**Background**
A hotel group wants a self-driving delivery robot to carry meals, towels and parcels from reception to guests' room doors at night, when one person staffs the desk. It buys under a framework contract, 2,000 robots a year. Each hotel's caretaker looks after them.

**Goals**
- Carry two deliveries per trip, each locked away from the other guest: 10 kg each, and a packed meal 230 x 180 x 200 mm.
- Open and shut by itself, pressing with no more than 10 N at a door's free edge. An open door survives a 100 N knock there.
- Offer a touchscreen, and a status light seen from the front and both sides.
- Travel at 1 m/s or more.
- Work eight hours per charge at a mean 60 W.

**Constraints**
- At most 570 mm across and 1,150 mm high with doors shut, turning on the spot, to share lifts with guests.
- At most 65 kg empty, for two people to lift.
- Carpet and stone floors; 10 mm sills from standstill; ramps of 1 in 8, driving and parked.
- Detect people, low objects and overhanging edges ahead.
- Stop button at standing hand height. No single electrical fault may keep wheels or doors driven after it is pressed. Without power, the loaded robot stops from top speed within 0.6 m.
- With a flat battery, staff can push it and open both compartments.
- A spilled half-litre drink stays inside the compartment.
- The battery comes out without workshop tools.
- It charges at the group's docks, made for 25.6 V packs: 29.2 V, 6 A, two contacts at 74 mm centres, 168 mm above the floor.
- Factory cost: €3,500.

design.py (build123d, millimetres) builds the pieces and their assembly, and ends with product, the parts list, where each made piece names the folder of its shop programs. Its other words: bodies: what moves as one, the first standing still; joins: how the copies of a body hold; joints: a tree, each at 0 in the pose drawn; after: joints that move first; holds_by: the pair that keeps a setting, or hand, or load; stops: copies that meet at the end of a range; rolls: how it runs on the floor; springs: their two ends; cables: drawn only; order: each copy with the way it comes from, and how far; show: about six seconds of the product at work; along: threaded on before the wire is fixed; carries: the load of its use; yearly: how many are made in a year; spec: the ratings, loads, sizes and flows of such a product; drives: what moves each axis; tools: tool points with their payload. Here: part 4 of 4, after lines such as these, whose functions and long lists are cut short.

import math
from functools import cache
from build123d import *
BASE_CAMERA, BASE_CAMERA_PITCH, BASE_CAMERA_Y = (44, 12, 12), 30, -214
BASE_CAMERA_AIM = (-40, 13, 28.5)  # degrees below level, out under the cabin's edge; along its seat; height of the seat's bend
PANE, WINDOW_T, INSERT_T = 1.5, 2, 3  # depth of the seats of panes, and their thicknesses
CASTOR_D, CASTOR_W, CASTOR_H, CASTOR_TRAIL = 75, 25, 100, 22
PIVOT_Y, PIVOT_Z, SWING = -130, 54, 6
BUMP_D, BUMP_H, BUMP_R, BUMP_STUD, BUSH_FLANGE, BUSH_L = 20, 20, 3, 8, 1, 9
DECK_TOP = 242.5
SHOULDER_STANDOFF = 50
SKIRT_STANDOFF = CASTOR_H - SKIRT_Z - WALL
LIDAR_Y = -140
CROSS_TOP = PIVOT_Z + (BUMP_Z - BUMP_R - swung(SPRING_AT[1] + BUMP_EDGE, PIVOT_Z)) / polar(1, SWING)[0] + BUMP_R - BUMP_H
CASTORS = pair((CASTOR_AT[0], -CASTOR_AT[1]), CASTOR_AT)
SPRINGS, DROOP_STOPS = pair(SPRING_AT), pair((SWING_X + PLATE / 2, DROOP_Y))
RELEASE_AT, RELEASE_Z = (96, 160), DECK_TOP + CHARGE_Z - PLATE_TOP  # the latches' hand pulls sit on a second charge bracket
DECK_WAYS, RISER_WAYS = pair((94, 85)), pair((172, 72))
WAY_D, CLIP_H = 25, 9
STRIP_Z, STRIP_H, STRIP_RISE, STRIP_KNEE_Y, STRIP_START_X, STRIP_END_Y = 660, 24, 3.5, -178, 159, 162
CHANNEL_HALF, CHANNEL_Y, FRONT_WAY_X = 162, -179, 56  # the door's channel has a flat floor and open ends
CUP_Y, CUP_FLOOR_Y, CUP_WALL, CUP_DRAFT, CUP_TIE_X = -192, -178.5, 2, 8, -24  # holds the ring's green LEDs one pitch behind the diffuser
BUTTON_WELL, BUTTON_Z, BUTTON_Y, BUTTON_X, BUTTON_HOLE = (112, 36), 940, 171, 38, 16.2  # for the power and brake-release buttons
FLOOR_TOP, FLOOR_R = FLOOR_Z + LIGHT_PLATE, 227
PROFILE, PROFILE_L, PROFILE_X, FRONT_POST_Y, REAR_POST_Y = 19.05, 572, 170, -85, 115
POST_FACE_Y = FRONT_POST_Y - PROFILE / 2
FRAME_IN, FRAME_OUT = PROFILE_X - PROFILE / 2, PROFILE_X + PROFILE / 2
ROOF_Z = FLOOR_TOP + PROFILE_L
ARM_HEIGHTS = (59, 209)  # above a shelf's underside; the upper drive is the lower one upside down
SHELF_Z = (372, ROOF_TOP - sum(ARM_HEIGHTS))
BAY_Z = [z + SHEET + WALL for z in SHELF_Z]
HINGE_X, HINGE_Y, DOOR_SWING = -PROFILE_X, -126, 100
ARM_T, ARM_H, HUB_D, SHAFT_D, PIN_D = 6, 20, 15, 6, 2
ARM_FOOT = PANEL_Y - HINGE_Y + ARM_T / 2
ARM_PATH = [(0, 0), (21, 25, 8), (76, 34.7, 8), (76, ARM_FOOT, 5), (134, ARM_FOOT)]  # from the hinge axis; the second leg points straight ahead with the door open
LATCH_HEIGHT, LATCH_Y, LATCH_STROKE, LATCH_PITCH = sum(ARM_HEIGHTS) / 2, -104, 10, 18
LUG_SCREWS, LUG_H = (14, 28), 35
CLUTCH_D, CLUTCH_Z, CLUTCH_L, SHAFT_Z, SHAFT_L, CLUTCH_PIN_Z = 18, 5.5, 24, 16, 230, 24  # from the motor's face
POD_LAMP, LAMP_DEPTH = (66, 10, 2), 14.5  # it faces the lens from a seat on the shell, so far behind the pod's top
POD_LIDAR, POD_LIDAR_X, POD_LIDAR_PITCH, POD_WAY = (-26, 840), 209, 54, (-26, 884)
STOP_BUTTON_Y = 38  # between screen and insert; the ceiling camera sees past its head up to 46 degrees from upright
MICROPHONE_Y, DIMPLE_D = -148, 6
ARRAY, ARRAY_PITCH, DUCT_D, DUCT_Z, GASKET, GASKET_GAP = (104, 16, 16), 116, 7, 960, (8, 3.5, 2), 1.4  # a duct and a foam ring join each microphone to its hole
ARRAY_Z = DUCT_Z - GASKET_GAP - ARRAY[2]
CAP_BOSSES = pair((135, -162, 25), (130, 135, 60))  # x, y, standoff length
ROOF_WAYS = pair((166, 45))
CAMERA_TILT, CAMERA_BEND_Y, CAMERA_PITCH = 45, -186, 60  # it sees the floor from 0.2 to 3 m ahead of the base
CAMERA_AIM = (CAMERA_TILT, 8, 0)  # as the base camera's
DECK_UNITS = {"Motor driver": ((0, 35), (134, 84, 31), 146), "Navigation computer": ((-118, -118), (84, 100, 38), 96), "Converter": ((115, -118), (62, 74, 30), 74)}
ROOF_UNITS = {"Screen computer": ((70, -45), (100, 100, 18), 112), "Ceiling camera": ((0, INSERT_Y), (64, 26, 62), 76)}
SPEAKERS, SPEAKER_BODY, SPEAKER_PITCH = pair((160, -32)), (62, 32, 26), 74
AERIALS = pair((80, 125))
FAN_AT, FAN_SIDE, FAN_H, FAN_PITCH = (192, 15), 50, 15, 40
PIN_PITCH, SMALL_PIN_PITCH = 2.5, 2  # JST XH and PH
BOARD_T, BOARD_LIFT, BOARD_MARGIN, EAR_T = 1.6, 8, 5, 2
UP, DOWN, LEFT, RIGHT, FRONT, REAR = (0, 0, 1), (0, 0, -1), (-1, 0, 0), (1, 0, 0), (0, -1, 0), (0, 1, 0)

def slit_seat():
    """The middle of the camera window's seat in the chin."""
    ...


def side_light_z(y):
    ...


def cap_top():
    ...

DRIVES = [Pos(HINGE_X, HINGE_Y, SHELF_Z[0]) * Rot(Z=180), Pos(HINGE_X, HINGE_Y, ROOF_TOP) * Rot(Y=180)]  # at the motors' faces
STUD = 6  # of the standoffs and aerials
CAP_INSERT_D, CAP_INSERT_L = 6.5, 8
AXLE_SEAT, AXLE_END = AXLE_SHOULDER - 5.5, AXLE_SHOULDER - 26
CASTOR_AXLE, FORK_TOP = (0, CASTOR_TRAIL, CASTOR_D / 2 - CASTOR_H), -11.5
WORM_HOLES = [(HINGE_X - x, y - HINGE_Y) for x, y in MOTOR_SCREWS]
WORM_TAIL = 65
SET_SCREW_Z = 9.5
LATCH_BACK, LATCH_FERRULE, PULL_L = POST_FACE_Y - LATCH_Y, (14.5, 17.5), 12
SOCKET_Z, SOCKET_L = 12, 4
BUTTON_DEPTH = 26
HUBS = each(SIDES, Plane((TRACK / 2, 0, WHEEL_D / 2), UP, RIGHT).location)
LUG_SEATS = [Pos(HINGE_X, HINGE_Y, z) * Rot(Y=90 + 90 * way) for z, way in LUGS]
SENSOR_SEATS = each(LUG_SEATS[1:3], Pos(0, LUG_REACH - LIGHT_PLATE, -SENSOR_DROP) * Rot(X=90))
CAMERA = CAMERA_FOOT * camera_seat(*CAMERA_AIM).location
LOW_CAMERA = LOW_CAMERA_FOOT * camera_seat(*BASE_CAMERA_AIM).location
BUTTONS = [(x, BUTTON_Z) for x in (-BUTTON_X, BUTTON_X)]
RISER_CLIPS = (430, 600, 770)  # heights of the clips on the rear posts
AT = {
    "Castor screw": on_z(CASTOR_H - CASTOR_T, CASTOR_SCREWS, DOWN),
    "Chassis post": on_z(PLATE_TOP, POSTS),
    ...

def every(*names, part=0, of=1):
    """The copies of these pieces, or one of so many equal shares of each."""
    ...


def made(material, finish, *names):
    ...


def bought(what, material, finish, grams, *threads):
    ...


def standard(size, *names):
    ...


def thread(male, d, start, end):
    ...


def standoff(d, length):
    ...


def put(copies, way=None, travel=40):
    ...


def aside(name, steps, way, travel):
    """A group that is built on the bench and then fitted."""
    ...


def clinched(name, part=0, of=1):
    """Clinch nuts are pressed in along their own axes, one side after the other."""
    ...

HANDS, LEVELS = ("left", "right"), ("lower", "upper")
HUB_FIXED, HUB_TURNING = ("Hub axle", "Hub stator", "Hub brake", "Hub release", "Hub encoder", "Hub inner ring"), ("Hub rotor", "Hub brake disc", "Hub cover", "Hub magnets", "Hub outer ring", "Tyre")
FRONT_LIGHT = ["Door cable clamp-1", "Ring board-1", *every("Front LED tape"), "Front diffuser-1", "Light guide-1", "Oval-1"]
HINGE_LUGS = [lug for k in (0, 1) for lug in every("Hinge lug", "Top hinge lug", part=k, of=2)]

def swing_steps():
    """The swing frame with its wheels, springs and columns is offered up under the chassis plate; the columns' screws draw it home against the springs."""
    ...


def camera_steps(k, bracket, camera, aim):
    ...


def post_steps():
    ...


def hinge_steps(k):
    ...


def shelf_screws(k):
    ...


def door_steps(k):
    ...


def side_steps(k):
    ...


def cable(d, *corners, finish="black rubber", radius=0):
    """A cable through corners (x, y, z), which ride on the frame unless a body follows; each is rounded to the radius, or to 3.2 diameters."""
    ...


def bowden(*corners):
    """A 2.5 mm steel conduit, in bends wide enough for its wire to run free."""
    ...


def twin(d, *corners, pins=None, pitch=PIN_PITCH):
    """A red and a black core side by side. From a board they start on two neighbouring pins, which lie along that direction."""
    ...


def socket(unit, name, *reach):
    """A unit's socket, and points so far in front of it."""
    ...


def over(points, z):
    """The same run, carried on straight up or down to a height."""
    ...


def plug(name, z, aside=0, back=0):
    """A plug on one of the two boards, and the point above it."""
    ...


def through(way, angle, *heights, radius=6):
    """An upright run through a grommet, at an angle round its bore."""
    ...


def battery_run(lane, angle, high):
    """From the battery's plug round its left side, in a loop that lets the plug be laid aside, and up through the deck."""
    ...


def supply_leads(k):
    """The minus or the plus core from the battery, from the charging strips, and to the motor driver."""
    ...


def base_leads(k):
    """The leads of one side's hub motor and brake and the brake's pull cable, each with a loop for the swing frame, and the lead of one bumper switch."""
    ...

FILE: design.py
def side_leads(k):
    """LED tape, pod lamp, pod lidar, loudspeaker and aerial of one side."""
    side, hand, way = 2 * k - 1, HANDS[k], ROOF_WAYS[k]
    to_lamp = [tuple((AT["Pod lamp"][k] * Pos(0, -side * (POD_LAMP[1] / 2 + out), POD_LAMP[2] - 0.4)).position) for out in (12, 0)]
    y, z = POD_WAY
    return [
        *twin(1.2, *plug("lights", 946, -2 * PIN_PITCH), (side * 110, 50, 946), *through(way, 90 - 90 * side, 946, 720),
              (side * 170, 0, 700), (side * 170, 0, side_light_z(0)), (side * 185.3, 0, side_light_z(0)), pins=RIGHT),
        *twin(1.2, *plug("lights", 949), (side * 110, 42, 949), *through(way, 90 - 135 * side, 949, z + 3), (side * 175, y, z + 3), (side * 209, y, z + 3), *to_lamp, pins=RIGHT),
        cable(3, *socket("Screen computer", f"{hand} pod", 32), (side * 140, 34, 936), *through(way, 270, 936, z - 2), (side * 170, y, z - 2), (side * 213, y, z - 2), (side * 213, y, POD_LIDAR[1] + 21)),
        *twin(1.2, *over(socket("Screen computer", f"{hand} speaker", 14), 938), (side * 130, -113, 938), (side * 130, -45, 932), (side * (SPEAKERS[1][0] - SPEAKER_BODY[1] / 2), -45, 932)),
        cable(1.5, *socket("Screen computer", "aerials", 40), (AERIALS[k][0], 62 + 26 * k, 920), (AERIALS[k][0], AERIALS[k][1] - 6, 920)),
    ]


def door_leads(k):
    """Motor, end sensor and latch of one door, and the pull cable that draws its bolt by hand."""
    sensor_z, latch_z = SENSOR_SEATS[k].position.Z, SHELF_Z[k] + LATCH_HEIGHT + 9
    past_lug = (LUG_SEATS[k + 1] * Pos(Z=-LUG_H - 2.5)).position.Z
    tail = [tuple((DRIVES[k] * Pos(-WORM_TAIL - out, 0, -12.5)).position) for out in (0, 13)]
    pull_x, bolt_z, ferrule_x = AT["Release pull"][k].position.X, SHELF_Z[k] + LATCH_HEIGHT, PROFILE_X + LATCH_FERRULE[0]
    down_the_side = [(-92, -50, tail[0][2] - 10), *through(ROOF_WAYS[0], 135, tail[0][2] - 10, 957)]
    return [
        *twin(1.4, *plug(f"{LEVELS[k]} motor", 957), *(over(tail, 957) if k else tail + down_the_side)[::-1], pins=RIGHT),
        cable(2, *plug("sensors", 952, 3 - 6 * k), *through(ROOF_WAYS[0], 315, 952, sensor_z, radius=6 * k), (-GAP_X, -20, sensor_z), (-GAP_X, -70, past_lug),
              *[(2 - GAP_X, -108, z) for z in (past_lug, sensor_z)], (HINGE_X + 9, -108, sensor_z)),
        *twin(1.4, *plug("latches", 954, (2 * k - 1) * PIN_PITCH), *through(ROOF_WAYS[1], 225, 954, latch_z, radius=6 * k), (GAP_X, -50, latch_z), (GAP_X, POST_FACE_Y, latch_z), pins=RIGHT),
        bowden((pull_x, RELEASE_AT[1] - PULL_L, RELEASE_Z), (pull_x, 112 + 6 * k, RELEASE_Z), *through(RISER_WAYS[1], 285 - 30 * k, RELEASE_Z + 4 * (k - 1), bolt_z - 100),
               (ferrule_x, -40, bolt_z), (ferrule_x, LATCH_Y + LATCH_FERRULE[1], bolt_z)),
    ]


def riser(k, low, high):
    """Through the cabin's floor, along the clips of a rear post, and through the top plate."""
    clipped = [((2 * k - 1) * PROFILE_X, REAR_POST_Y - PROFILE / 2 - CLIP_H, z) for z in (RISER_CLIPS[0] - 25, RISER_CLIPS[-1] + 25)]
    return [*through(RISER_WAYS[k], 0, low, FLOOR_TOP + 15, radius=3 * k), *clipped, *through(ROOF_WAYS[k], 90, ROOF_Z - 25, high)]


def button_lead(k):
    """The two contacts of the stop button, the two of the power button, and the brake-release button; their leads are tied along the right riser."""
    rise, low = 2.5 * (k - 2), 306 + 2 * k
    z = BUTTON_Z + rise
    if k < 2:
        x, y, top = cap_top().from_local_coords((rise, STOP_BUTTON_Y, -BUTTON_DEPTH))
        end = [(x, y, z), (x, y, top)]
    else:
        x = BUTTONS[k // 2 - 1][0]
        end = [(50, 118, z), (x, 118, z), (x, BUTTON_Y - BUTTON_DEPTH, z)]
    tied = [(PROFILE_X - rise, REAR_POST_Y - PROFILE / 2 - CLIP_H - 6, height) for height in (RISER_CLIPS[0] - 25, RISER_CLIPS[-1] + 25)]
    return twin(1.2, *plug("buttons", low, back=(2 * k - 4) * PIN_PITCH), (76, 110, low), *through(RISER_WAYS[1], 70 + 32 * k, low, FLOOR_TOP + 15), *tied,
                *through(ROOF_WAYS[1], 72 * k, ROOF_Z - 25, z, radius=2), *end, pins=REAR)


def front_light_lead(k):
    """To the left LED tape or to the ring board. It twists beside the upper hinge shaft, and is tied along the lower arm."""
    z, y = SHELF_Z[1] + ARM_HEIGHTS[0] + ARM_H / 2 + 1 + 1.4 * k, CUP_FLOOR_Y + CUP_WALL + CLIP_H
    end = [(0, y, STRIP_Z), (0, CUP_FLOOR_Y, STRIP_Z)] if k else [(-FRONT_WAY_X - 1, y, STRIP_Z), (-FRONT_WAY_X - 1, CHANNEL_Y, STRIP_Z)]
    (x1, y1, _), (x2, y2, _) = ARM_PATH[1:3]
    on_arm = [(HINGE_X + u, HINGE_Y + v, z) for u, v in ((x1 / 2, y1 / 2), (x1, y1), (x2, y2), (x2, ARM_FOOT / 2))]
    on_door = [*on_arm, *[(HINGE_X + x2 - ARM_T + 2 * k, y, h) for h in (z, STRIP_Z)], *end]
    return twin(0.8, *plug("lights", 943 - 2 * k, (4 * k - 2) * PIN_PITCH), *through(ROOF_WAYS[0], 20 * k, 943 - 2 * k, 800 + 2 * k), (-GAP_X, -50, 800 + 2 * k), (-GAP_X, HINGE_Y - 2 * k, 800 + 2 * k),
                *[(*p, "upper door") for p in on_door], pins=RIGHT)


PLUG_ROOM, BOWDEN_R = 40, 30
GAP_X = FRAME_IN - 4.5  # between a liner and the posts
HUB_MOTOR = "brushless hub servo motor 6.5 inch, 24 V 150 W, 5 N m, 12 N m peak, with 1024-line encoder and spring-applied brake 5 N m, 10 W, with cable hand release"
CASTOR = "swivel castor, top plate 77 x 67, 75 x 25 polyurethane, trail 22, 75 kg"
WORM = "self-locking worm geared motor JGY-370, 24 V 10 rpm, 1 N m, 6 mm D shaft"
LATCH = "solenoid bolt lock 24 V 5 W, spring thrown, stroke 10, with cable override"
BARREL = thread(True, 16, (0, 0, 0), (0, 0, -12))
WHITE, GREY, LIT, DARK = "#f0eeec plastic", "#85888b plastic", "#fff3cf plastic", "#121416 plastic"

product = {
    "name": "Hotel delivery robot",
    "yearly": 2000,
    "pieces": {
        **made("ABS", WHITE, "Skirt", "Shoulder", "Hatch", "Service cover", "Foot ring", "Left shell", "Right shell", "Rear shell", "Front surround", "Lower door", "Upper door", "Left pod", "Right pod", "Liner"),
        **made("TPU", WHITE, "Bumper rim"),
        **made("PC-ABS", GREY, "Cap", "Chin"),
        **made("PC", LIT, "Left diffuser", "Right diffuser", "Front diffuser", "Pod lens"),
        **made("PC", "#35e0a8 plastic", "Light guide"),
        **made("PC", DARK, "Oval"),
        **made("acrylic", DARK, "Base window", "Camera window", "Top insert"),
        **made("ABS V0", DARK, "Charge carrier"),
        **made("PP", GREY, "Spill tray"),
        **made("mild steel S235", "zinc steel", "Chassis plate", "Swing frame", "Charge bracket", "Cover bracket", "Hinge lug", "Top hinge lug"),
        **made("steel DC01", "zinc steel", "Battery strap", "Battery stop", "Lower shelf", "Middle shelf", "Camera bracket", "Base camera bracket", "Keeper", "Liner tie"),
        **made("aluminium 5052-H32", "aluminium", "Deck", "Cabin floor", "Top plate", "Door panel"),
        **made("aluminium 6063-T6", "aluminium", "Front post", "Rear post"),
        **made("aluminium 6061-T6", "aluminium", "Pivot column"),
        **made("spring steel", "steel", "Wheel spring"),
        **made("free-cutting steel 11SMnPb30", "zinc steel", "Chassis post", "Cabin spacer"),
        **made("stainless steel 303", "stainless steel", "Pivot pin", "Hinge shaft"),
        **made("zinc", "zinc", "Hinge arm"),
        **made("brass C260", "nickel", "Charge strip"),
        **made("FR4", "green plastic", "Power board", "Door board", "Ring board"),
        "Hub axle": bought(HUB_MOTOR, "steel", "steel", 140, thread(True, 12, (0, 0, AXLE_SEAT), (0, 0, AXLE_END))),
        "Hub stator": bought(HUB_MOTOR, "electrical steel and copper", "copper", 1150),
        "Hub brake": bought(HUB_MOTOR, "steel and copper", "blackened steel", 270),
        "Hub release": bought(HUB_MOTOR, "steel", "zinc steel", 28),
        "Hub brake disc": bought(HUB_MOTOR, "friction lining", "dark grey plastic", 14),
        "Hub encoder": bought(HUB_MOTOR, "FR4", "green plastic", 20),
        "Hub inner ring": bought(HUB_MOTOR, "bearing steel", "steel", 17),
        "Hub outer ring": bought(HUB_MOTOR, "bearing steel", "steel", 22),
        "Hub rotor": bought(HUB_MOTOR, "aluminium and steel", "black paint", 720),
        "Hub cover": bought(HUB_MOTOR, "aluminium", "black paint", 150),
        "Hub magnets": bought(HUB_MOTOR, "neodymium", "nickel", 230),
        "Tyre": bought(HUB_MOTOR, "rubber", "black rubber", 440),
        "Castor plate": bought(CASTOR, "zinc steel", "zinc steel", 153),
        "Castor fork": bought(CASTOR, "zinc steel", "zinc steel", 194),
        "Castor wheel": bought(CASTOR, "polyurethane on nylon", "grey plastic", 87),
        "Door motor": bought(WORM, "zinc alloy", "zinc", 147, *[thread(False, 3, (*p, 0), (*p, -5)) for p in WORM_HOLES]),
        "Door motor shaft": bought(WORM, "steel", "steel", 12),
        "Slip clutch": bought("friction slip coupling with Oldham disc, 6 to 6 mm, 18 x 24, set to 1 N m", "steel", "blackened steel", 32, thread(False, 4, (CLUTCH_D / 2, 0, SET_SCREW_Z), (3, 0, SET_SCREW_Z))),
        "Magnet collar": bought("bonded ring magnet 15 x 6 x 8, two poles", "PA6 with ferrite", "black plastic", 7),
        "End sensor": bought("dual contactless Hall sensor 5 V", "PBT", "black plastic", 4, thread(False, 3, (0, 0, 0), (0, 0, 7))),
        "Latch body": bought(LATCH, "zinc steel", "zinc steel", 75, *[thread(False, 4, (0, LATCH_BACK, z), (0, LATCH_BACK - 7, z)) for z in (-LATCH_PITCH / 2, LATCH_PITCH / 2)]),
        "Latch bolt": bought(LATCH, "steel", "steel", 8),
        "Release pull": bought("twist-lock pull knob for a 2.5 mm Bowden cable, M4 ferrule", "brass", "red paint", 6, thread(True, 4, (0, 0, 0), (0, 0, -PULL_L))),
        "Battery": bought("LiFePO4 battery pack 25.6 V 25 Ah with BMS protection, thermistor and RS485 charge gauge", "ABS", "#24457e plastic", 7500),
        "Battery plug": bought("keyed push-fit plug, two poles 40 A and three signal pins", "PA6", "yellow plastic", 14),
        "Brake pull": bought("twist-lock pull knob 22 mm for a 2.5 mm Bowden cable, M4 ferrule", "brass", "red paint", 20, thread(True, 4, (0, 0, 0), (0, 0, -PULL_L))),
        "Thumb screw": bought("knurled thumb screw M5 x 10, with collar, head 20 x 11.5", "zinc steel", "zinc steel", 16, thread(True, 5, (0, 0, 0), (0, 0, -10))),
        "Hatch magnet": bought("ferrite pot magnet 20 x 6 with counterbore, 27 N", "ferrite and steel", "zinc steel", 10),
        "Lidar": bought("2D lidar 270 degrees, 25 m, Ethernet, 12 V 3 W", "PC", "black plastic", 220),
        "Pod lidar": bought("miniature 2D lidar 12 m, 5 V 1 W", "PC", "black plastic", 42),
        "Depth camera": bought("USB depth camera 5 V 2 W, 84 x 14 x 16", "aluminium", "black paint", 40, *[thread(False, 3, (x, 0, 0), (x, 0, 6)) for x in (-CAMERA_PITCH / 2, CAMERA_PITCH / 2)]),
        "Base camera": bought("USB depth camera 5 V 2 W, 44 x 12 x 12, field 60 x 40 degrees", "aluminium", "black paint", 14,
                              *[thread(False, 3, (x, 0, 0), (x, 0, 6)) for x in (-BASE_CAMERA_PITCH / 2, BASE_CAMERA_PITCH / 2)]),
        "Ceiling camera": bought("USB stereo ceiling camera 5 V 2 W", "ABS", "black plastic", 90),
        "Motor driver": bought("dual hub servo driver 24 V, 2 x 15 A, 30 A peak, CAN", "aluminium", "black paint", 420),
        "Navigation computer": bought("navigation computer 12 V 15 W with inertial unit, CAN and Ethernet", "aluminium", "aluminium", 520),
        "Converter": bought("DC converter 24 V to 12 V 5 A", "aluminium", "aluminium", 260),
        "Screen computer": bought("Android computer 24 V 8 W with Wi-Fi, 4G and amplifier", "aluminium", "dark grey paint", 210),
        "Microphone array": bought("USB four-microphone array 5 V", "ABS", "black plastic", 40),
        "Touchscreen": bought("8 inch touchscreen 12 V 4 W with cover glass and adhesive gasket", "glass", "#2b3036 plastic", 330),
        "Loudspeaker": bought("boxed loudspeaker 8 ohm 3 W", "ABS", "black plastic", 55),
        "Aerial": bought("stub aerial for Wi-Fi and 4G, M4 stud", "ABS", "black plastic", 9, thread(True, 4, (0, 0, 0), (0, 0, -STUD))),
        "Fan": bought("axial fan 50 x 50 x 15, 12 V 1.5 W", "PBT", "black plastic", 26),
        "Stop button": bought("emergency stop button 16 mm, 30 mm low head, twist release, 2 NC", "PA6", "red plastic", 16, BARREL),
        "Push button": bought("latching panel push button 16 mm, two poles, 36 V 3 A", "stainless steel 304", "stainless steel", 16, BARREL),
        "Release button": bought("momentary panel push button 16 mm, 36 V 3 A", "stainless steel 304", "stainless steel", 16, BARREL),
        "Button nut": bought("panel nut M16 x 1", "brass", "nickel", 2.5, thread(False, 16, (0, 0, 0), (0, 0, 3))),
        "Bumper switch": bought("self-adhesive ribbon switch 9 x 5, 760 long, closes at 1 mm", "rubber", "white rubber", 30),
        **{name: bought("self-adhesive LED tape 24 V 2 W, three rows, 18 wide", "silicone", "white rubber", 9) for name in ("Left LED tape", "Right LED tape")},
        "Front LED tape": bought("self-adhesive LED tape 24 V 0.7 W, three rows, 18 wide", "silicone", "white rubber", 3),
        "Pod lamp": bought("self-adhesive LED module 24 V 0.5 W, 66 x 10, seven LEDs", "PC", "white plastic", 2),
        "Pivot bush": bought("flanged plain bush 12 x 14 x 9, flange 20, plastic, bore E10 once pressed into H7", "filled pa6 with solid lubricant", "dark grey plastic", 0.75),
        "Hinge bush": bought("flanged plain bush 6 x 8 x 6, flange 12, plastic, bore E10 once pressed into H7", "filled pa6 with solid lubricant", "dark grey plastic", 0.28),
        "Bump stop": bought("rubber stop buffer 20 x 20, M6 stud", "rubber", "black rubber", 13, thread(True, 6, (0, 0, 0), (0, 0, -BUMP_STUD))),
        "Door buffer": bought("self-adhesive rubber buffer 11 x 24", "rubber", "grey rubber", 2),
        "Chassis grommet": bought("push-in rubber grommet, 25 mm hole, 19 mm bore, 8 mm panel", "rubber", "black rubber", 4.5),
        "Deck grommet": bought("push-in rubber grommet, 25 mm hole, 19 mm bore, 5 mm panel", "rubber", "black rubber", 4),
        "Roof grommet": bought("push-in rubber grommet, 25 mm hole, 19 mm bore, 3 mm panel", "rubber", "black rubber", 3),
        "Port cap": bought("push-in blind rubber grommet, 22 mm hole, 3 mm panel", "rubber", "white rubber", 2.5),
        "Spring pin": bought("slotted spring pin ISO 8752 2 x 14", "spring steel", "blackened steel", 0.2),
        "Post pin": bought("slotted spring pin ISO 8752 3 x 12", "spring steel", "blackened steel", 0.4),
        "Battery pad": bought("self-adhesive foam pad 80 x 40 x 3, faced with a slip film", "foam", "black rubber", 2),
        "Bay seal": bought("self-adhesive closed-cell EPDM foam strip 6 x 3", "EPDM foam", "grey rubber", 1),
        "Microphone gasket": bought("self-adhesive closed-cell foam ring 8 x 3.5 x 2", "foam", "black rubber", 0.03),
        "Riser clip": bought("self-adhesive cable clip for 5 mm", "PA6", "white plastic", 0.8),
        "Door cable clamp": bought("self-adhesive cable clamp for 2 mm", "PA6", "white plastic", 0.7),
        "Cap insert": bought("self-tapping threaded insert for plastics M4 x 8, outside 6.5 x 0.75", "brass", "brass", 1.3, thread(False, 4, (0, 0, 0), (0, 0, -CAP_INSERT_L)),
                             {"male": True, "d": CAP_INSERT_D, "pitch": -0.75, "from": (0, 0, 0), "to": (0, 0, -CAP_INSERT_L)}),
        "Board standoff": standoff(3, BOARD_LIFT),
        "Skirt standoff": standoff(4, SKIRT_STANDOFF),
        "Shoulder standoff": standoff(4, SHOULDER_STANDOFF),
        "Front cap standoff": standoff(4, CAP_BOSSES[0][2]),
        "Rear cap standoff": standoff(4, CAP_BOSSES[2][2]),
        # Machine screws and studs that clamp metal go in with medium thread-locker, which no join lists
        **standard("ISO7380 M3x6", "Strip screw", "Board screw", "Motor screw", "Camera screw"),
        **standard("ISO7380 M3x30", "Sensor screw"),
        **standard("ISO7380 M4x6", "Deck unit screw"),
        **standard("ISO7380 M4x8", "Charge screw", "Shoulder screw", "Cover screw", "Surround screw", "Roof unit screw", "Cap screw", "Tie screw", "Rear screw"),
        **standard("ISO7380 M4x10", "Bracket screw"),
        **standard("ISO7380 M4x12", "Skirt screw"),
        **standard("ISO7380 M4x20", "Fan screw"),
        **standard("ISO7380 M4x25", "Shelf screw", "Lug screw", "Latch screw"),
        **standard("ISO7380 M5x10", "Strap screw", "Stop screw"),
        **standard("ISO7380 M5x16", "Post screw"),
        **standard("ISO7380 M6x16", "Chassis screw"),
        **standard("ISO7380 M6x20", "Column screw"),
        **standard("ISO7380 M8x10", "Castor screw"),
        **standard("ISO7380 M8x20", "Spacer screw"),
        **standard("TAPPING 3.9x9.5", "Pod lidar screw", "Liner screw"),
        **standard("TAPPING 3.9x13", "Foot ring screw", "Panel screw", "Pod screw", "Chin screw", "Magnet screw", "Array screw"),
        **standard("TAPPING 3.9x19", "Keeper screw", "Arm screw"),
        **standard("TAPPING 3.9x32", "Shell screw"),
        **standard("ISO4026 M4x6", "Clutch set screw"),
        **standard("ISO2338 6x10", "Stop pin"),
        **standard("ISO7089 M12", "Axle washer"),
        **standard("ISO7040 M12", "Axle nut"),
        **standard("CLINCH M4", "Shelf nut", "Roof nut"),
    },
    "bodies": {
        "frame": ["Chassis plate-1"],
        "swing frame": ["Swing frame-1", *every("Pivot bush", "Axle washer", "Axle nut", *HUB_FIXED), *every("Bump stop", of=3)],
        **{f"{hand} wheel": every(*HUB_TURNING, part=k, of=2) for k, hand in enumerate(HANDS)},
        **{f"castor {part} {k}": [f"Castor {part}-{k}"] for k in (1, 2, 3, 4) for part in ("fork", "wheel")},
        # Motor shaft and coupling stand with the door, though the coupling's halves slip when a hand holds or pushes it
        **{f"{level} door": [f"{level.title()} door-1", *FRONT_LIGHT * k, *every("Door panel", "Keeper", "Panel screw", "Keeper screw", "Arm screw", "Hinge arm", "Hinge shaft", "Spring pin",
                                                                                "Magnet collar", "Slip clutch", "Clutch set screw", "Door motor shaft", part=k, of=2)] for k, level in enumerate(LEVELS)},
        **{f"{level} bolt": [f"Latch bolt-{k + 1}"] for k, level in enumerate(LEVELS)},
    },
    "joins": [
        *[[bush, "Swing frame-1", "press"] for bush in every("Pivot bush")],
        ["Battery plug-1", "Battery-1", "press"],
        *[[magnet, bracket, "magnet"] for magnet, bracket in zip(every("Hatch magnet"), every("Charge bracket", part=1, of=2))],
        *[[pin, column, "press"] for pin, column in zip(every("Pivot pin"), every("Pivot column"))],
        *[[pin, post, "press"] for k, post in enumerate(every("Front post", "Rear post")) for pin in every("Post pin", part=k, of=4)],
        *[[bush, lug, "press"] for bush, lug in zip(every("Hinge bush"), HINGE_LUGS)],
        *[[pin, hub, "press"] for k in (0, 1) for pin, hub in zip(every("Spring pin", part=k, of=2), [f"Slip clutch-{k + 1}", *every("Hinge arm", part=k, of=2)[:: 1 - 2 * k]])],
        *[[collar, shaft, "glue"] for collar, shaft in zip(every("Magnet collar"), every("Hinge shaft"))],
        *[[pin, lug, "press"] for pin, lug in zip(every("Stop pin"), HINGE_LUGS)],
        # The sheet flows into a clinch nut's groove and knurl; the nut is drawn with a plain shank
        *[[nut, sheet, "press"] for k, sheet in enumerate(("Lower shelf-1", "Middle shelf-1")) for nut in every("Shelf nut", part=k, of=2)],
        *[[nut, "Top plate-1", "press"] for nut in every("Roof nut")],
        # Clips, pads, seals, buffers, tapes, lamps and the screen stick by their own adhesive backing
        *[[clip, f"Rear post-{k % 2 + 1}", "glue"] for k, clip in enumerate(every("Riser clip"))],
        ["Battery pad-1", "Battery strap-1", "glue"], ["Battery pad-2", "Battery stop-2", "glue"],
        *[[switch, "Skirt-1", "glue"] for switch in every("Bumper switch")],
        *[[f"{hand} {part}-1", f"{hand} shell-1", "glue"] for hand in ("Left", "Right") for part in ("LED tape", "diffuser")],
        *[[lens, pod, "glue"] for lens, pod in zip(every("Pod lens"), ("Left pod-1", "Right pod-1"))],
        *[[lamp, shell, "glue"] for lamp, shell in zip(every("Pod lamp"), ("Left shell-1", "Right shell-1"))],
        *[[copy, "Upper door-1", "glue"] for copy in FRONT_LIGHT[:-2]], ["Light guide-1", "Front diffuser-1", "glue"], ["Oval-1", "Front diffuser-1", "glue"],
        ["Base window-1", "Shoulder-1", "glue"], ["Touchscreen-1", "Cap-1", "glue"], ["Top insert-1", "Cap-1", "glue"], ["Camera window-1", "Chin-1", "glue"],
        *[[buffer, "Front surround-1", "glue"] for buffer in every("Door buffer")],
        *[[seal, "Front surround-1", "glue"] for seal in every("Bay seal")],
        *[[gasket, "Microphone array-1", "glue"] for gasket in every("Microphone gasket")],
        *[[tray, liner, "rests"] for tray, liner in zip(every("Spill tray"), every("Liner"))],
    ],
    "joints": [
        {"name": "suspension", "type": "hinge", "on": "frame", "moves": "swing frame", "at": [0, PIVOT_Y, PIVOT_Z], "axis": RIGHT, "range": [-SWING, SWING], "holds_by": "load"},
        *[{"name": f"{hand} wheel", "type": "hinge", "on": "swing frame", "moves": f"{hand} wheel", "at": hub.position, "axis": RIGHT} for hand, hub in zip(HANDS, HUBS)],
        *[{"name": f"castor swivel {k}", "type": "hinge", "on": "frame", "moves": f"castor fork {k}", "at": [*p, CASTOR_H + FORK_TOP], "axis": UP} for k, p in enumerate(CASTORS, 1)],
        *[{"name": f"castor wheel {k}", "type": "hinge", "on": f"castor fork {k}", "moves": f"castor wheel {k}", "at": [x, y + CASTOR_TRAIL, CASTOR_D / 2], "axis": RIGHT} for k, (x, y) in enumerate(CASTORS, 1)],
        *[{"name": f"{level} latch", "type": "slide", "on": "frame", "moves": f"{level} bolt", "at": [PROFILE_X, LATCH_Y, z + LATCH_HEIGHT], "axis": RIGHT, "range": [0, LATCH_STROKE]} for level, z in zip(LEVELS, SHELF_Z)],
        *[{"name": f"{level} door", "type": "hinge", "on": "frame", "moves": f"{level} door", "at": [HINGE_X, HINGE_Y, z + LATCH_HEIGHT], "axis": DOWN, "range": [0, DOOR_SWING],
           "after": {f"{level} latch": LATCH_STROKE}} for level, z in zip(LEVELS, SHELF_Z)],
    ],
    "springs": [{"copy": spring, "from": ["swing frame", [*p, CROSS_TOP]], "to": ["frame", [*p, CASTOR_H]]} for spring, p in zip(every("Wheel spring"), SPRINGS)],
    "stops": [
        {"joint": "suspension", "at": SWING, "between": ["Bump stop-1", "Bump stop-3"]},
        {"joint": "suspension", "at": -SWING, "between": ["Swing frame-1", "Bump stop-5"]},
        *[{"joint": f"{level} door", "at": 0, "between": [f"Door panel-{k + 1}", f"Door buffer-{k + 1}"]} for k, level in enumerate(LEVELS)],
        *[{"joint": f"{level} door", "at": DOOR_SWING, "between": [f"Hinge arm-{2 * k + 1}", f"Stop pin-{2 * k + 1}"]} for k, level in enumerate(LEVELS)],
        *[{"joint": f"{level} latch", "at": end, "between": [f"Latch bolt-{k + 1}", f"Latch body-{k + 1}"]} for k, level in enumerate(LEVELS) for end in (0, LATCH_STROKE)],
    ],
    "drives": [
        *[{"joint": f"{hand} wheel", "by": [f"Hub stator-{k + 1}", f"Hub magnets-{k + 1}"], "rated": 5, "peak": 12, "speed": 834, "brake": True} for k, hand in enumerate(HANDS)],
        *[{"joint": f"{level} door", "by": [f"Door motor-{k + 1}", f"Door motor shaft-{k + 1}"], "rated": 1, "peak": 1, "speed": 48} for k, level in enumerate(LEVELS)],
        # The solenoid only draws the bolt; its own spring throws it
        *[{"joint": f"{level} latch", "by": [f"Latch body-{k + 1}", f"Latch bolt-{k + 1}"], "rated": 1, "peak": 8, "speed": 50} for k, level in enumerate(LEVELS)],
    ],
    "tools": [{"on": f"Liner-{k + 1}", "at": [0, 0, z], "payload_kg": 10} for k, z in enumerate(BAY_Z)],
    "carries": [{"on": [liner], "newtons": 100} for liner in every("Liner")],
    "rolls": {"along": FRONT, "wheels": [["left wheel", "Tyre-1"], ["right wheel", "Tyre-2"], *[[f"castor wheel {k}", f"Castor wheel-{k}"] for k in (1, 2, 3, 4)]]},

    # Rails
    #   Battery, 25.6 V, 30 A fuse on the power board. The charging strips feed it 6 A through a 10 A fuse and three diodes, so they are dead off the dock.
    #   Logic, 25.6 V, 2.1 A, behind a 3 A fuse and the power button: converter, both boards' controllers (each with its own 5 V), lights, screen computer.
    #   Stop, 25.6 V, 1 A, behind a 2 A fuse and the power button's second pole: each NC contact of the stop button feeds the coil of one stop relay; the first also feeds the brakes.
    #   Drives, 25.6 V, 25 A peak, behind both stop relays in series: motor driver; door motors and latches (3 A fuse). The second relay closes after a precharge.
    #     The power board reads the voltage behind each contact at every start, and doesn't start with one welded.
    #     It opens both relays and cuts the brakes' current when the navigation computer's signal stays out for 0.2 s.
    #   12 V, 5 A, from the converter: navigation computer, lidar, fan. From the screen computer, 12 V: touchscreen; 5 V: head cameras, microphones, pod lidars.
    # Loads and inputs
    #   Hub motors (12 A peak each) and their encoders: motor driver, by the wheel leads.
    #   Hub brakes (0.4 A each): power board, by the brake leads. Springs apply them at rest, at the stop button and without power; they stop the loaded robot
    #     from 1.2 m/s in 0.46 m and hold it on 8 degrees. While the release button is held they are lifted, and the robot can be pushed.
    #     With a flat battery or a blown fuse, staff take off the hatch and lock out the two brake pulls (35 N, 5 mm). Before it sets off the robot tries each brake
    #     against its motor, so it doesn't drive with a pull left out.
    #   Door motors (limited to 0.33 A, and watched), latches (0.2 A), end sensors, LED tapes, ring board and pod lamps: door board, down the gaps beside the liners.
    #   Without power the doors stay locked; staff draw the bolts by the two pulls behind the service cover, and the doors open against their slip couplings.
    #   Stop, power and release buttons (by the right riser), bumper switches, dock voltage: power board, which reports to the navigation computer.
    #   The battery's charge, current and temperature reach that computer by the gauge lead and the power board. Lidar and base camera (5 V, USB): navigation computer.
    #   The bumper switches run round the front and the rear, and the rim meets an upright thing first. Its 3 mm of give stop the robot from the 0.1 m/s
    #     at which it backs and docks; at speed, lidar and cameras must find what is in the way.
    #   Touchscreen, head cameras, microphones, pod lidars, loudspeakers and aerials: screen computer.
    # The leads' plugs, the splices of the light leads, and the ties that bind the thin leads to the risers and to a hinge arm are not drawn
    "cables": [
        *[lead for leads in (supply_leads, base_leads, side_leads, door_leads, front_light_lead) for k in (0, 1) for lead in leads(k)],
        *[core for k in range(5) for core in button_lead(k)],
        *twin(0.8, *[(side * (FRONT_WAY_X - 1), CHANNEL_Y + back, STRIP_Z - down, "upper door") for side, back, down in ((-1, 0, 0), (-1, 7, 5), (1, 7, 5), (1, 0, 0))]),  # on to the right tape
        cable(2.5, *battery_run(6, 190, 310), (-40, 150, 310), *plug("gauge", 303)[::-1]),
        # On the deck
        cable(4, *plug("converter", 284), (35, 60, 284), (115, 14, 279), *socket("Converter", "supply", 30)[::-1]),
        cable(4, *socket("Converter", "computer", 44), *socket("Navigation computer", "supply", 31)[::-1]),
        *twin(1.2, *socket("Converter", "fan", 20), (135, FAN_AT[1], 250), (FAN_AT[0] - FAN_SIDE / 2, FAN_AT[1], 250)),
        cable(4, *over(socket("Navigation computer", "lidar", 28), 283), *over([(0, LIDAR_Y + y, DECK_TOP + SOCKET_Z) for y in (34, 34 + PLUG_ROOM)], 283)[::-1]),
        cable(3, *socket("Navigation computer", "camera", 34), (-36, -208, DECK_TOP + SOCKET_Z), *[tuple((LOW_CAMERA * Pos(x, 0, BASE_CAMERA[2] / 2)).position) for x in (-36, -BASE_CAMERA[0] / 2)]),
        cable(3, *socket("Navigation computer", "board", 76), (-75, 30, 297), *plug("computer", 297)[::-1]),
        cable(3, *socket("Navigation computer", "bus", 90), (-75, 50, 290), *over(socket("Motor driver", "bus", PLUG_ROOM), 290)[::-1]),
        # Power up the left side of the cabin, data up the right
        cable(5, *plug("head", 312), *riser(0, 312, 962), *plug("supply", 962)[::-1]),
        cable(5, *socket("Navigation computer", "head", 68), (-70, 8, 291), *riser(1, 291, 961), *over(socket("Screen computer", "base", 50), 961)[::-1]),
        # On the top plate
        cable(4, *plug("screen", 958), *over(socket("Screen computer", "board", 26), 958)[::-1]),
        cable(3, *socket("Screen computer", "ceiling camera", 40), *socket("Ceiling camera", "USB", 22)[::-1]),
        cable(3, *over(socket("Screen computer", "microphones", 32), ARRAY_Z + SOCKET_Z), *[(0, MICROPHONE_Y + ARRAY[1] / 2 + SOCKET_L + out, ARRAY_Z + SOCKET_Z) for out in (PLUG_ROOM, 0)]),
        cable(3, *socket("Screen computer", "depth camera", 60), *[tuple((CAMERA * Pos(x, 0, 8)).position) for x in (60, 42)]),
        cable(3, *over(socket("Screen computer", "screen", 24), 953), *[tuple(cap_top().from_local_coords((85, -60, -PANE - z))) for z in (22, 8)]),
    ],
    "order": [
        put("Chassis plate-1"),
        *[put([f"Castor {part}-{k}" for part in ("plate", "fork", "wheel")], DOWN, 110) for k in (1, 2, 3, 4)], put(every("Castor screw"), DOWN),
        put(every("Skirt standoff") + every("Bump stop")[2:], DOWN), put(every("Chassis post", "Chassis grommet"), UP), put(every("Chassis screw", of=2), DOWN),
        *aside("strap", [put("Battery strap-1"), put("Battery pad-1", DOWN, 120)], UP, 150), *aside("rear stop", [put("Battery stop-2"), put("Battery pad-2", FRONT)], UP, 150),
        put(["Charge bracket-1", *every("Charge bracket", "Cover bracket", part=1, of=2)], UP, 150), put(every("Strap screw", "Stop screw") + every("Bracket screw")[:10], UP),
        *swing_steps(), put(every("Brake pull"), FRONT, 30),
        *aside("deck", [put("Deck-1"), put(every("Cabin spacer"), UP), put(every("Spacer screw", of=2), DOWN), put(every("Deck grommet", of=2), UP)], UP, 40),
        put(every("Chassis screw", part=1, of=2), UP), put(["Charge bracket-2", *every("Board standoff", "Cover bracket", of=2), *every("Shoulder standoff")], UP, 100),
        put(every("Bracket screw")[10:], UP), put(every("Release pull"), REAR), *camera_steps(1, "Base camera bracket", "Base camera", BASE_CAMERA_AIM),
        put([f"{name}-1" for name in (*DECK_UNITS, "Lidar", "Fan", "Power board")], UP, 110), put(every("Deck unit screw", "Fan screw") + every("Board screw", of=2), UP),
        *aside("skirt", [put("Skirt-1"), put("Bumper switch-1", FRONT, 260), put(["Bumper switch-2", "Port cap-1"], REAR, 260)], DOWN, 260), put(every("Bumper rim"), DOWN, 60), put(every("Skirt screw"), DOWN),
        *aside("contacts", [put("Charge carrier-1"), put(every("Charge strip"), REAR), put(every("Strip screw"), FRONT)], REAR, 40), put(every("Charge screw"), REAR),
        put("Shoulder-1", UP, 110), put(every("Shoulder screw"), UP), put("Base window-1", UP), put("Service cover-1", REAR, 60), put(every("Cover screw"), REAR, 60),
        put("Battery-1", FRONT, 440), put("Battery stop-1", FRONT, 160), put(every("Thumb screw"), UP, 20), put("Battery plug-1", FRONT, 160),
        *aside("hatch", [put("Hatch-1"), put(every("Hatch magnet"), REAR), put(every("Magnet screw"), REAR)], FRONT, 60),
        put("Foot ring-1", UP),
        *aside("cabin frame", [put("Cabin floor-1"), *post_steps(), put(every("Post screw", of=2), DOWN), put(every("Deck grommet", part=1, of=2), UP),
                               put(every("Riser clip"), FRONT)], UP, 40),
        put(every("Spacer screw", part=1, of=2) + every("Foot ring screw"), UP),
        *aside("lower shelf", [put("Lower shelf-1"), *clinched("Shelf nut", 0, 2), put(["Door motor-1", "Door motor shaft-1"], DOWN), put(every("Motor screw", of=2), UP),
                               put("Slip clutch-1", UP), put("Clutch set screw-1", LEFT)], UP, 580),
        *shelf_screws(0), *hinge_steps(0), put(every("Spring pin", of=2), LEFT), put("Magnet collar-1", UP),
        *aside("middle shelf", [put("Middle shelf-1"), *clinched("Shelf nut", 1, 2)], UP, 300),
        *shelf_screws(1), *hinge_steps(1), put("Slip clutch-2", UP), put(every("Spring pin", part=1, of=2), LEFT), put("Magnet collar-2", DOWN, 25),
        *aside("surround", [put("Front surround-1"), put(every("Bay seal"), REAR)], FRONT, 120), put(every("Surround screw", "Door buffer"), FRONT),
        *aside("head", [
            put("Top plate-1"), *clinched("Roof nut"), put(["Door motor-2", "Door motor shaft-2"], UP), put(every("Motor screw", part=1, of=2), DOWN),
            put(every("Roof grommet", "Aerial") + every("Board standoff", part=1, of=2), UP),
            *camera_steps(0, "Camera bracket", "Depth camera", CAMERA_AIM),
            put([f"{name}-1" for name in (*ROOF_UNITS, "Door board")] + every("Loudspeaker"), UP, 80), put(every("Roof unit screw") + every("Board screw", part=1, of=2), UP)], UP, 60),
        put(every("Post screw", part=1, of=2), UP), put("Clutch set screw-2", LEFT),
        *door_steps(0), *door_steps(1), *side_steps(0), *side_steps(1),
        *aside("cap", [put("Cap-1"), put(every("Cap insert"), DOWN), put([f"{end} cap standoff-{k}" for end in ("Front", "Rear") for k in (1, 2)], DOWN),
                       *aside("microphones", [put("Microphone array-1"), put(every("Microphone gasket"), UP)], DOWN, 100), put(every("Array screw"), DOWN),
                       put(["Touchscreen-1", "Top insert-1", "Stop button-1"], cap_top().z_dir), put("Button nut-1", -cap_top().z_dir)], UP, 120),
        {"put": every("Cap screw"), "path": [[0, 0, -40], [0, 420, 0]]},
        *aside("chin", [put("Chin-1"), put("Camera window-1", slit_seat().z_dir)], FRONT, 80), put(every("Chin screw"), REAR, 16),
        *[step for k, level in enumerate(LEVELS, 1) for step in aside(f"{level} bay", [put(f"Liner-{k}"), put(f"Spill tray-{k}", FRONT, 300)], REAR, 400)],
        put(every("Liner tie"), REAR, 80), put(every("Liner screw", "Tie screw"), REAR, 80),
        *aside("back", [put("Rear shell-1"), put(["Push button-1", "Release button-1"], REAR, 60), put(every("Button nut")[1:], FRONT)], REAR, 120), put(every("Rear screw"), REAR, 80),
    ],
    "show": [
        {"light": True, "seconds": 0.2},
        {"move": {"roll": 400}, "seconds": 1.3},
        {"move": {"upper latch": LATCH_STROKE, "lower latch": LATCH_STROKE}, "seconds": 0.3},
        {"move": {"upper door": DOOR_SWING / 3}, "seconds": 0.7},
        {"move": {"upper door": DOOR_SWING, "lower door": DOOR_SWING}, "seconds": 2.1},
        {"move": {"upper door": 0, "lower door": 0}, "seconds": 2.1},
        {"move": {"upper latch": 0, "lower latch": 0}, "seconds": 0.3},
        {"move": {"roll": 0}, "seconds": 1.3},
    ],
    "spec": {"size": [509, 509, 1016], "grams": 57000, "volts": 25.6, "watts": 60, "run_hours": 8},
}
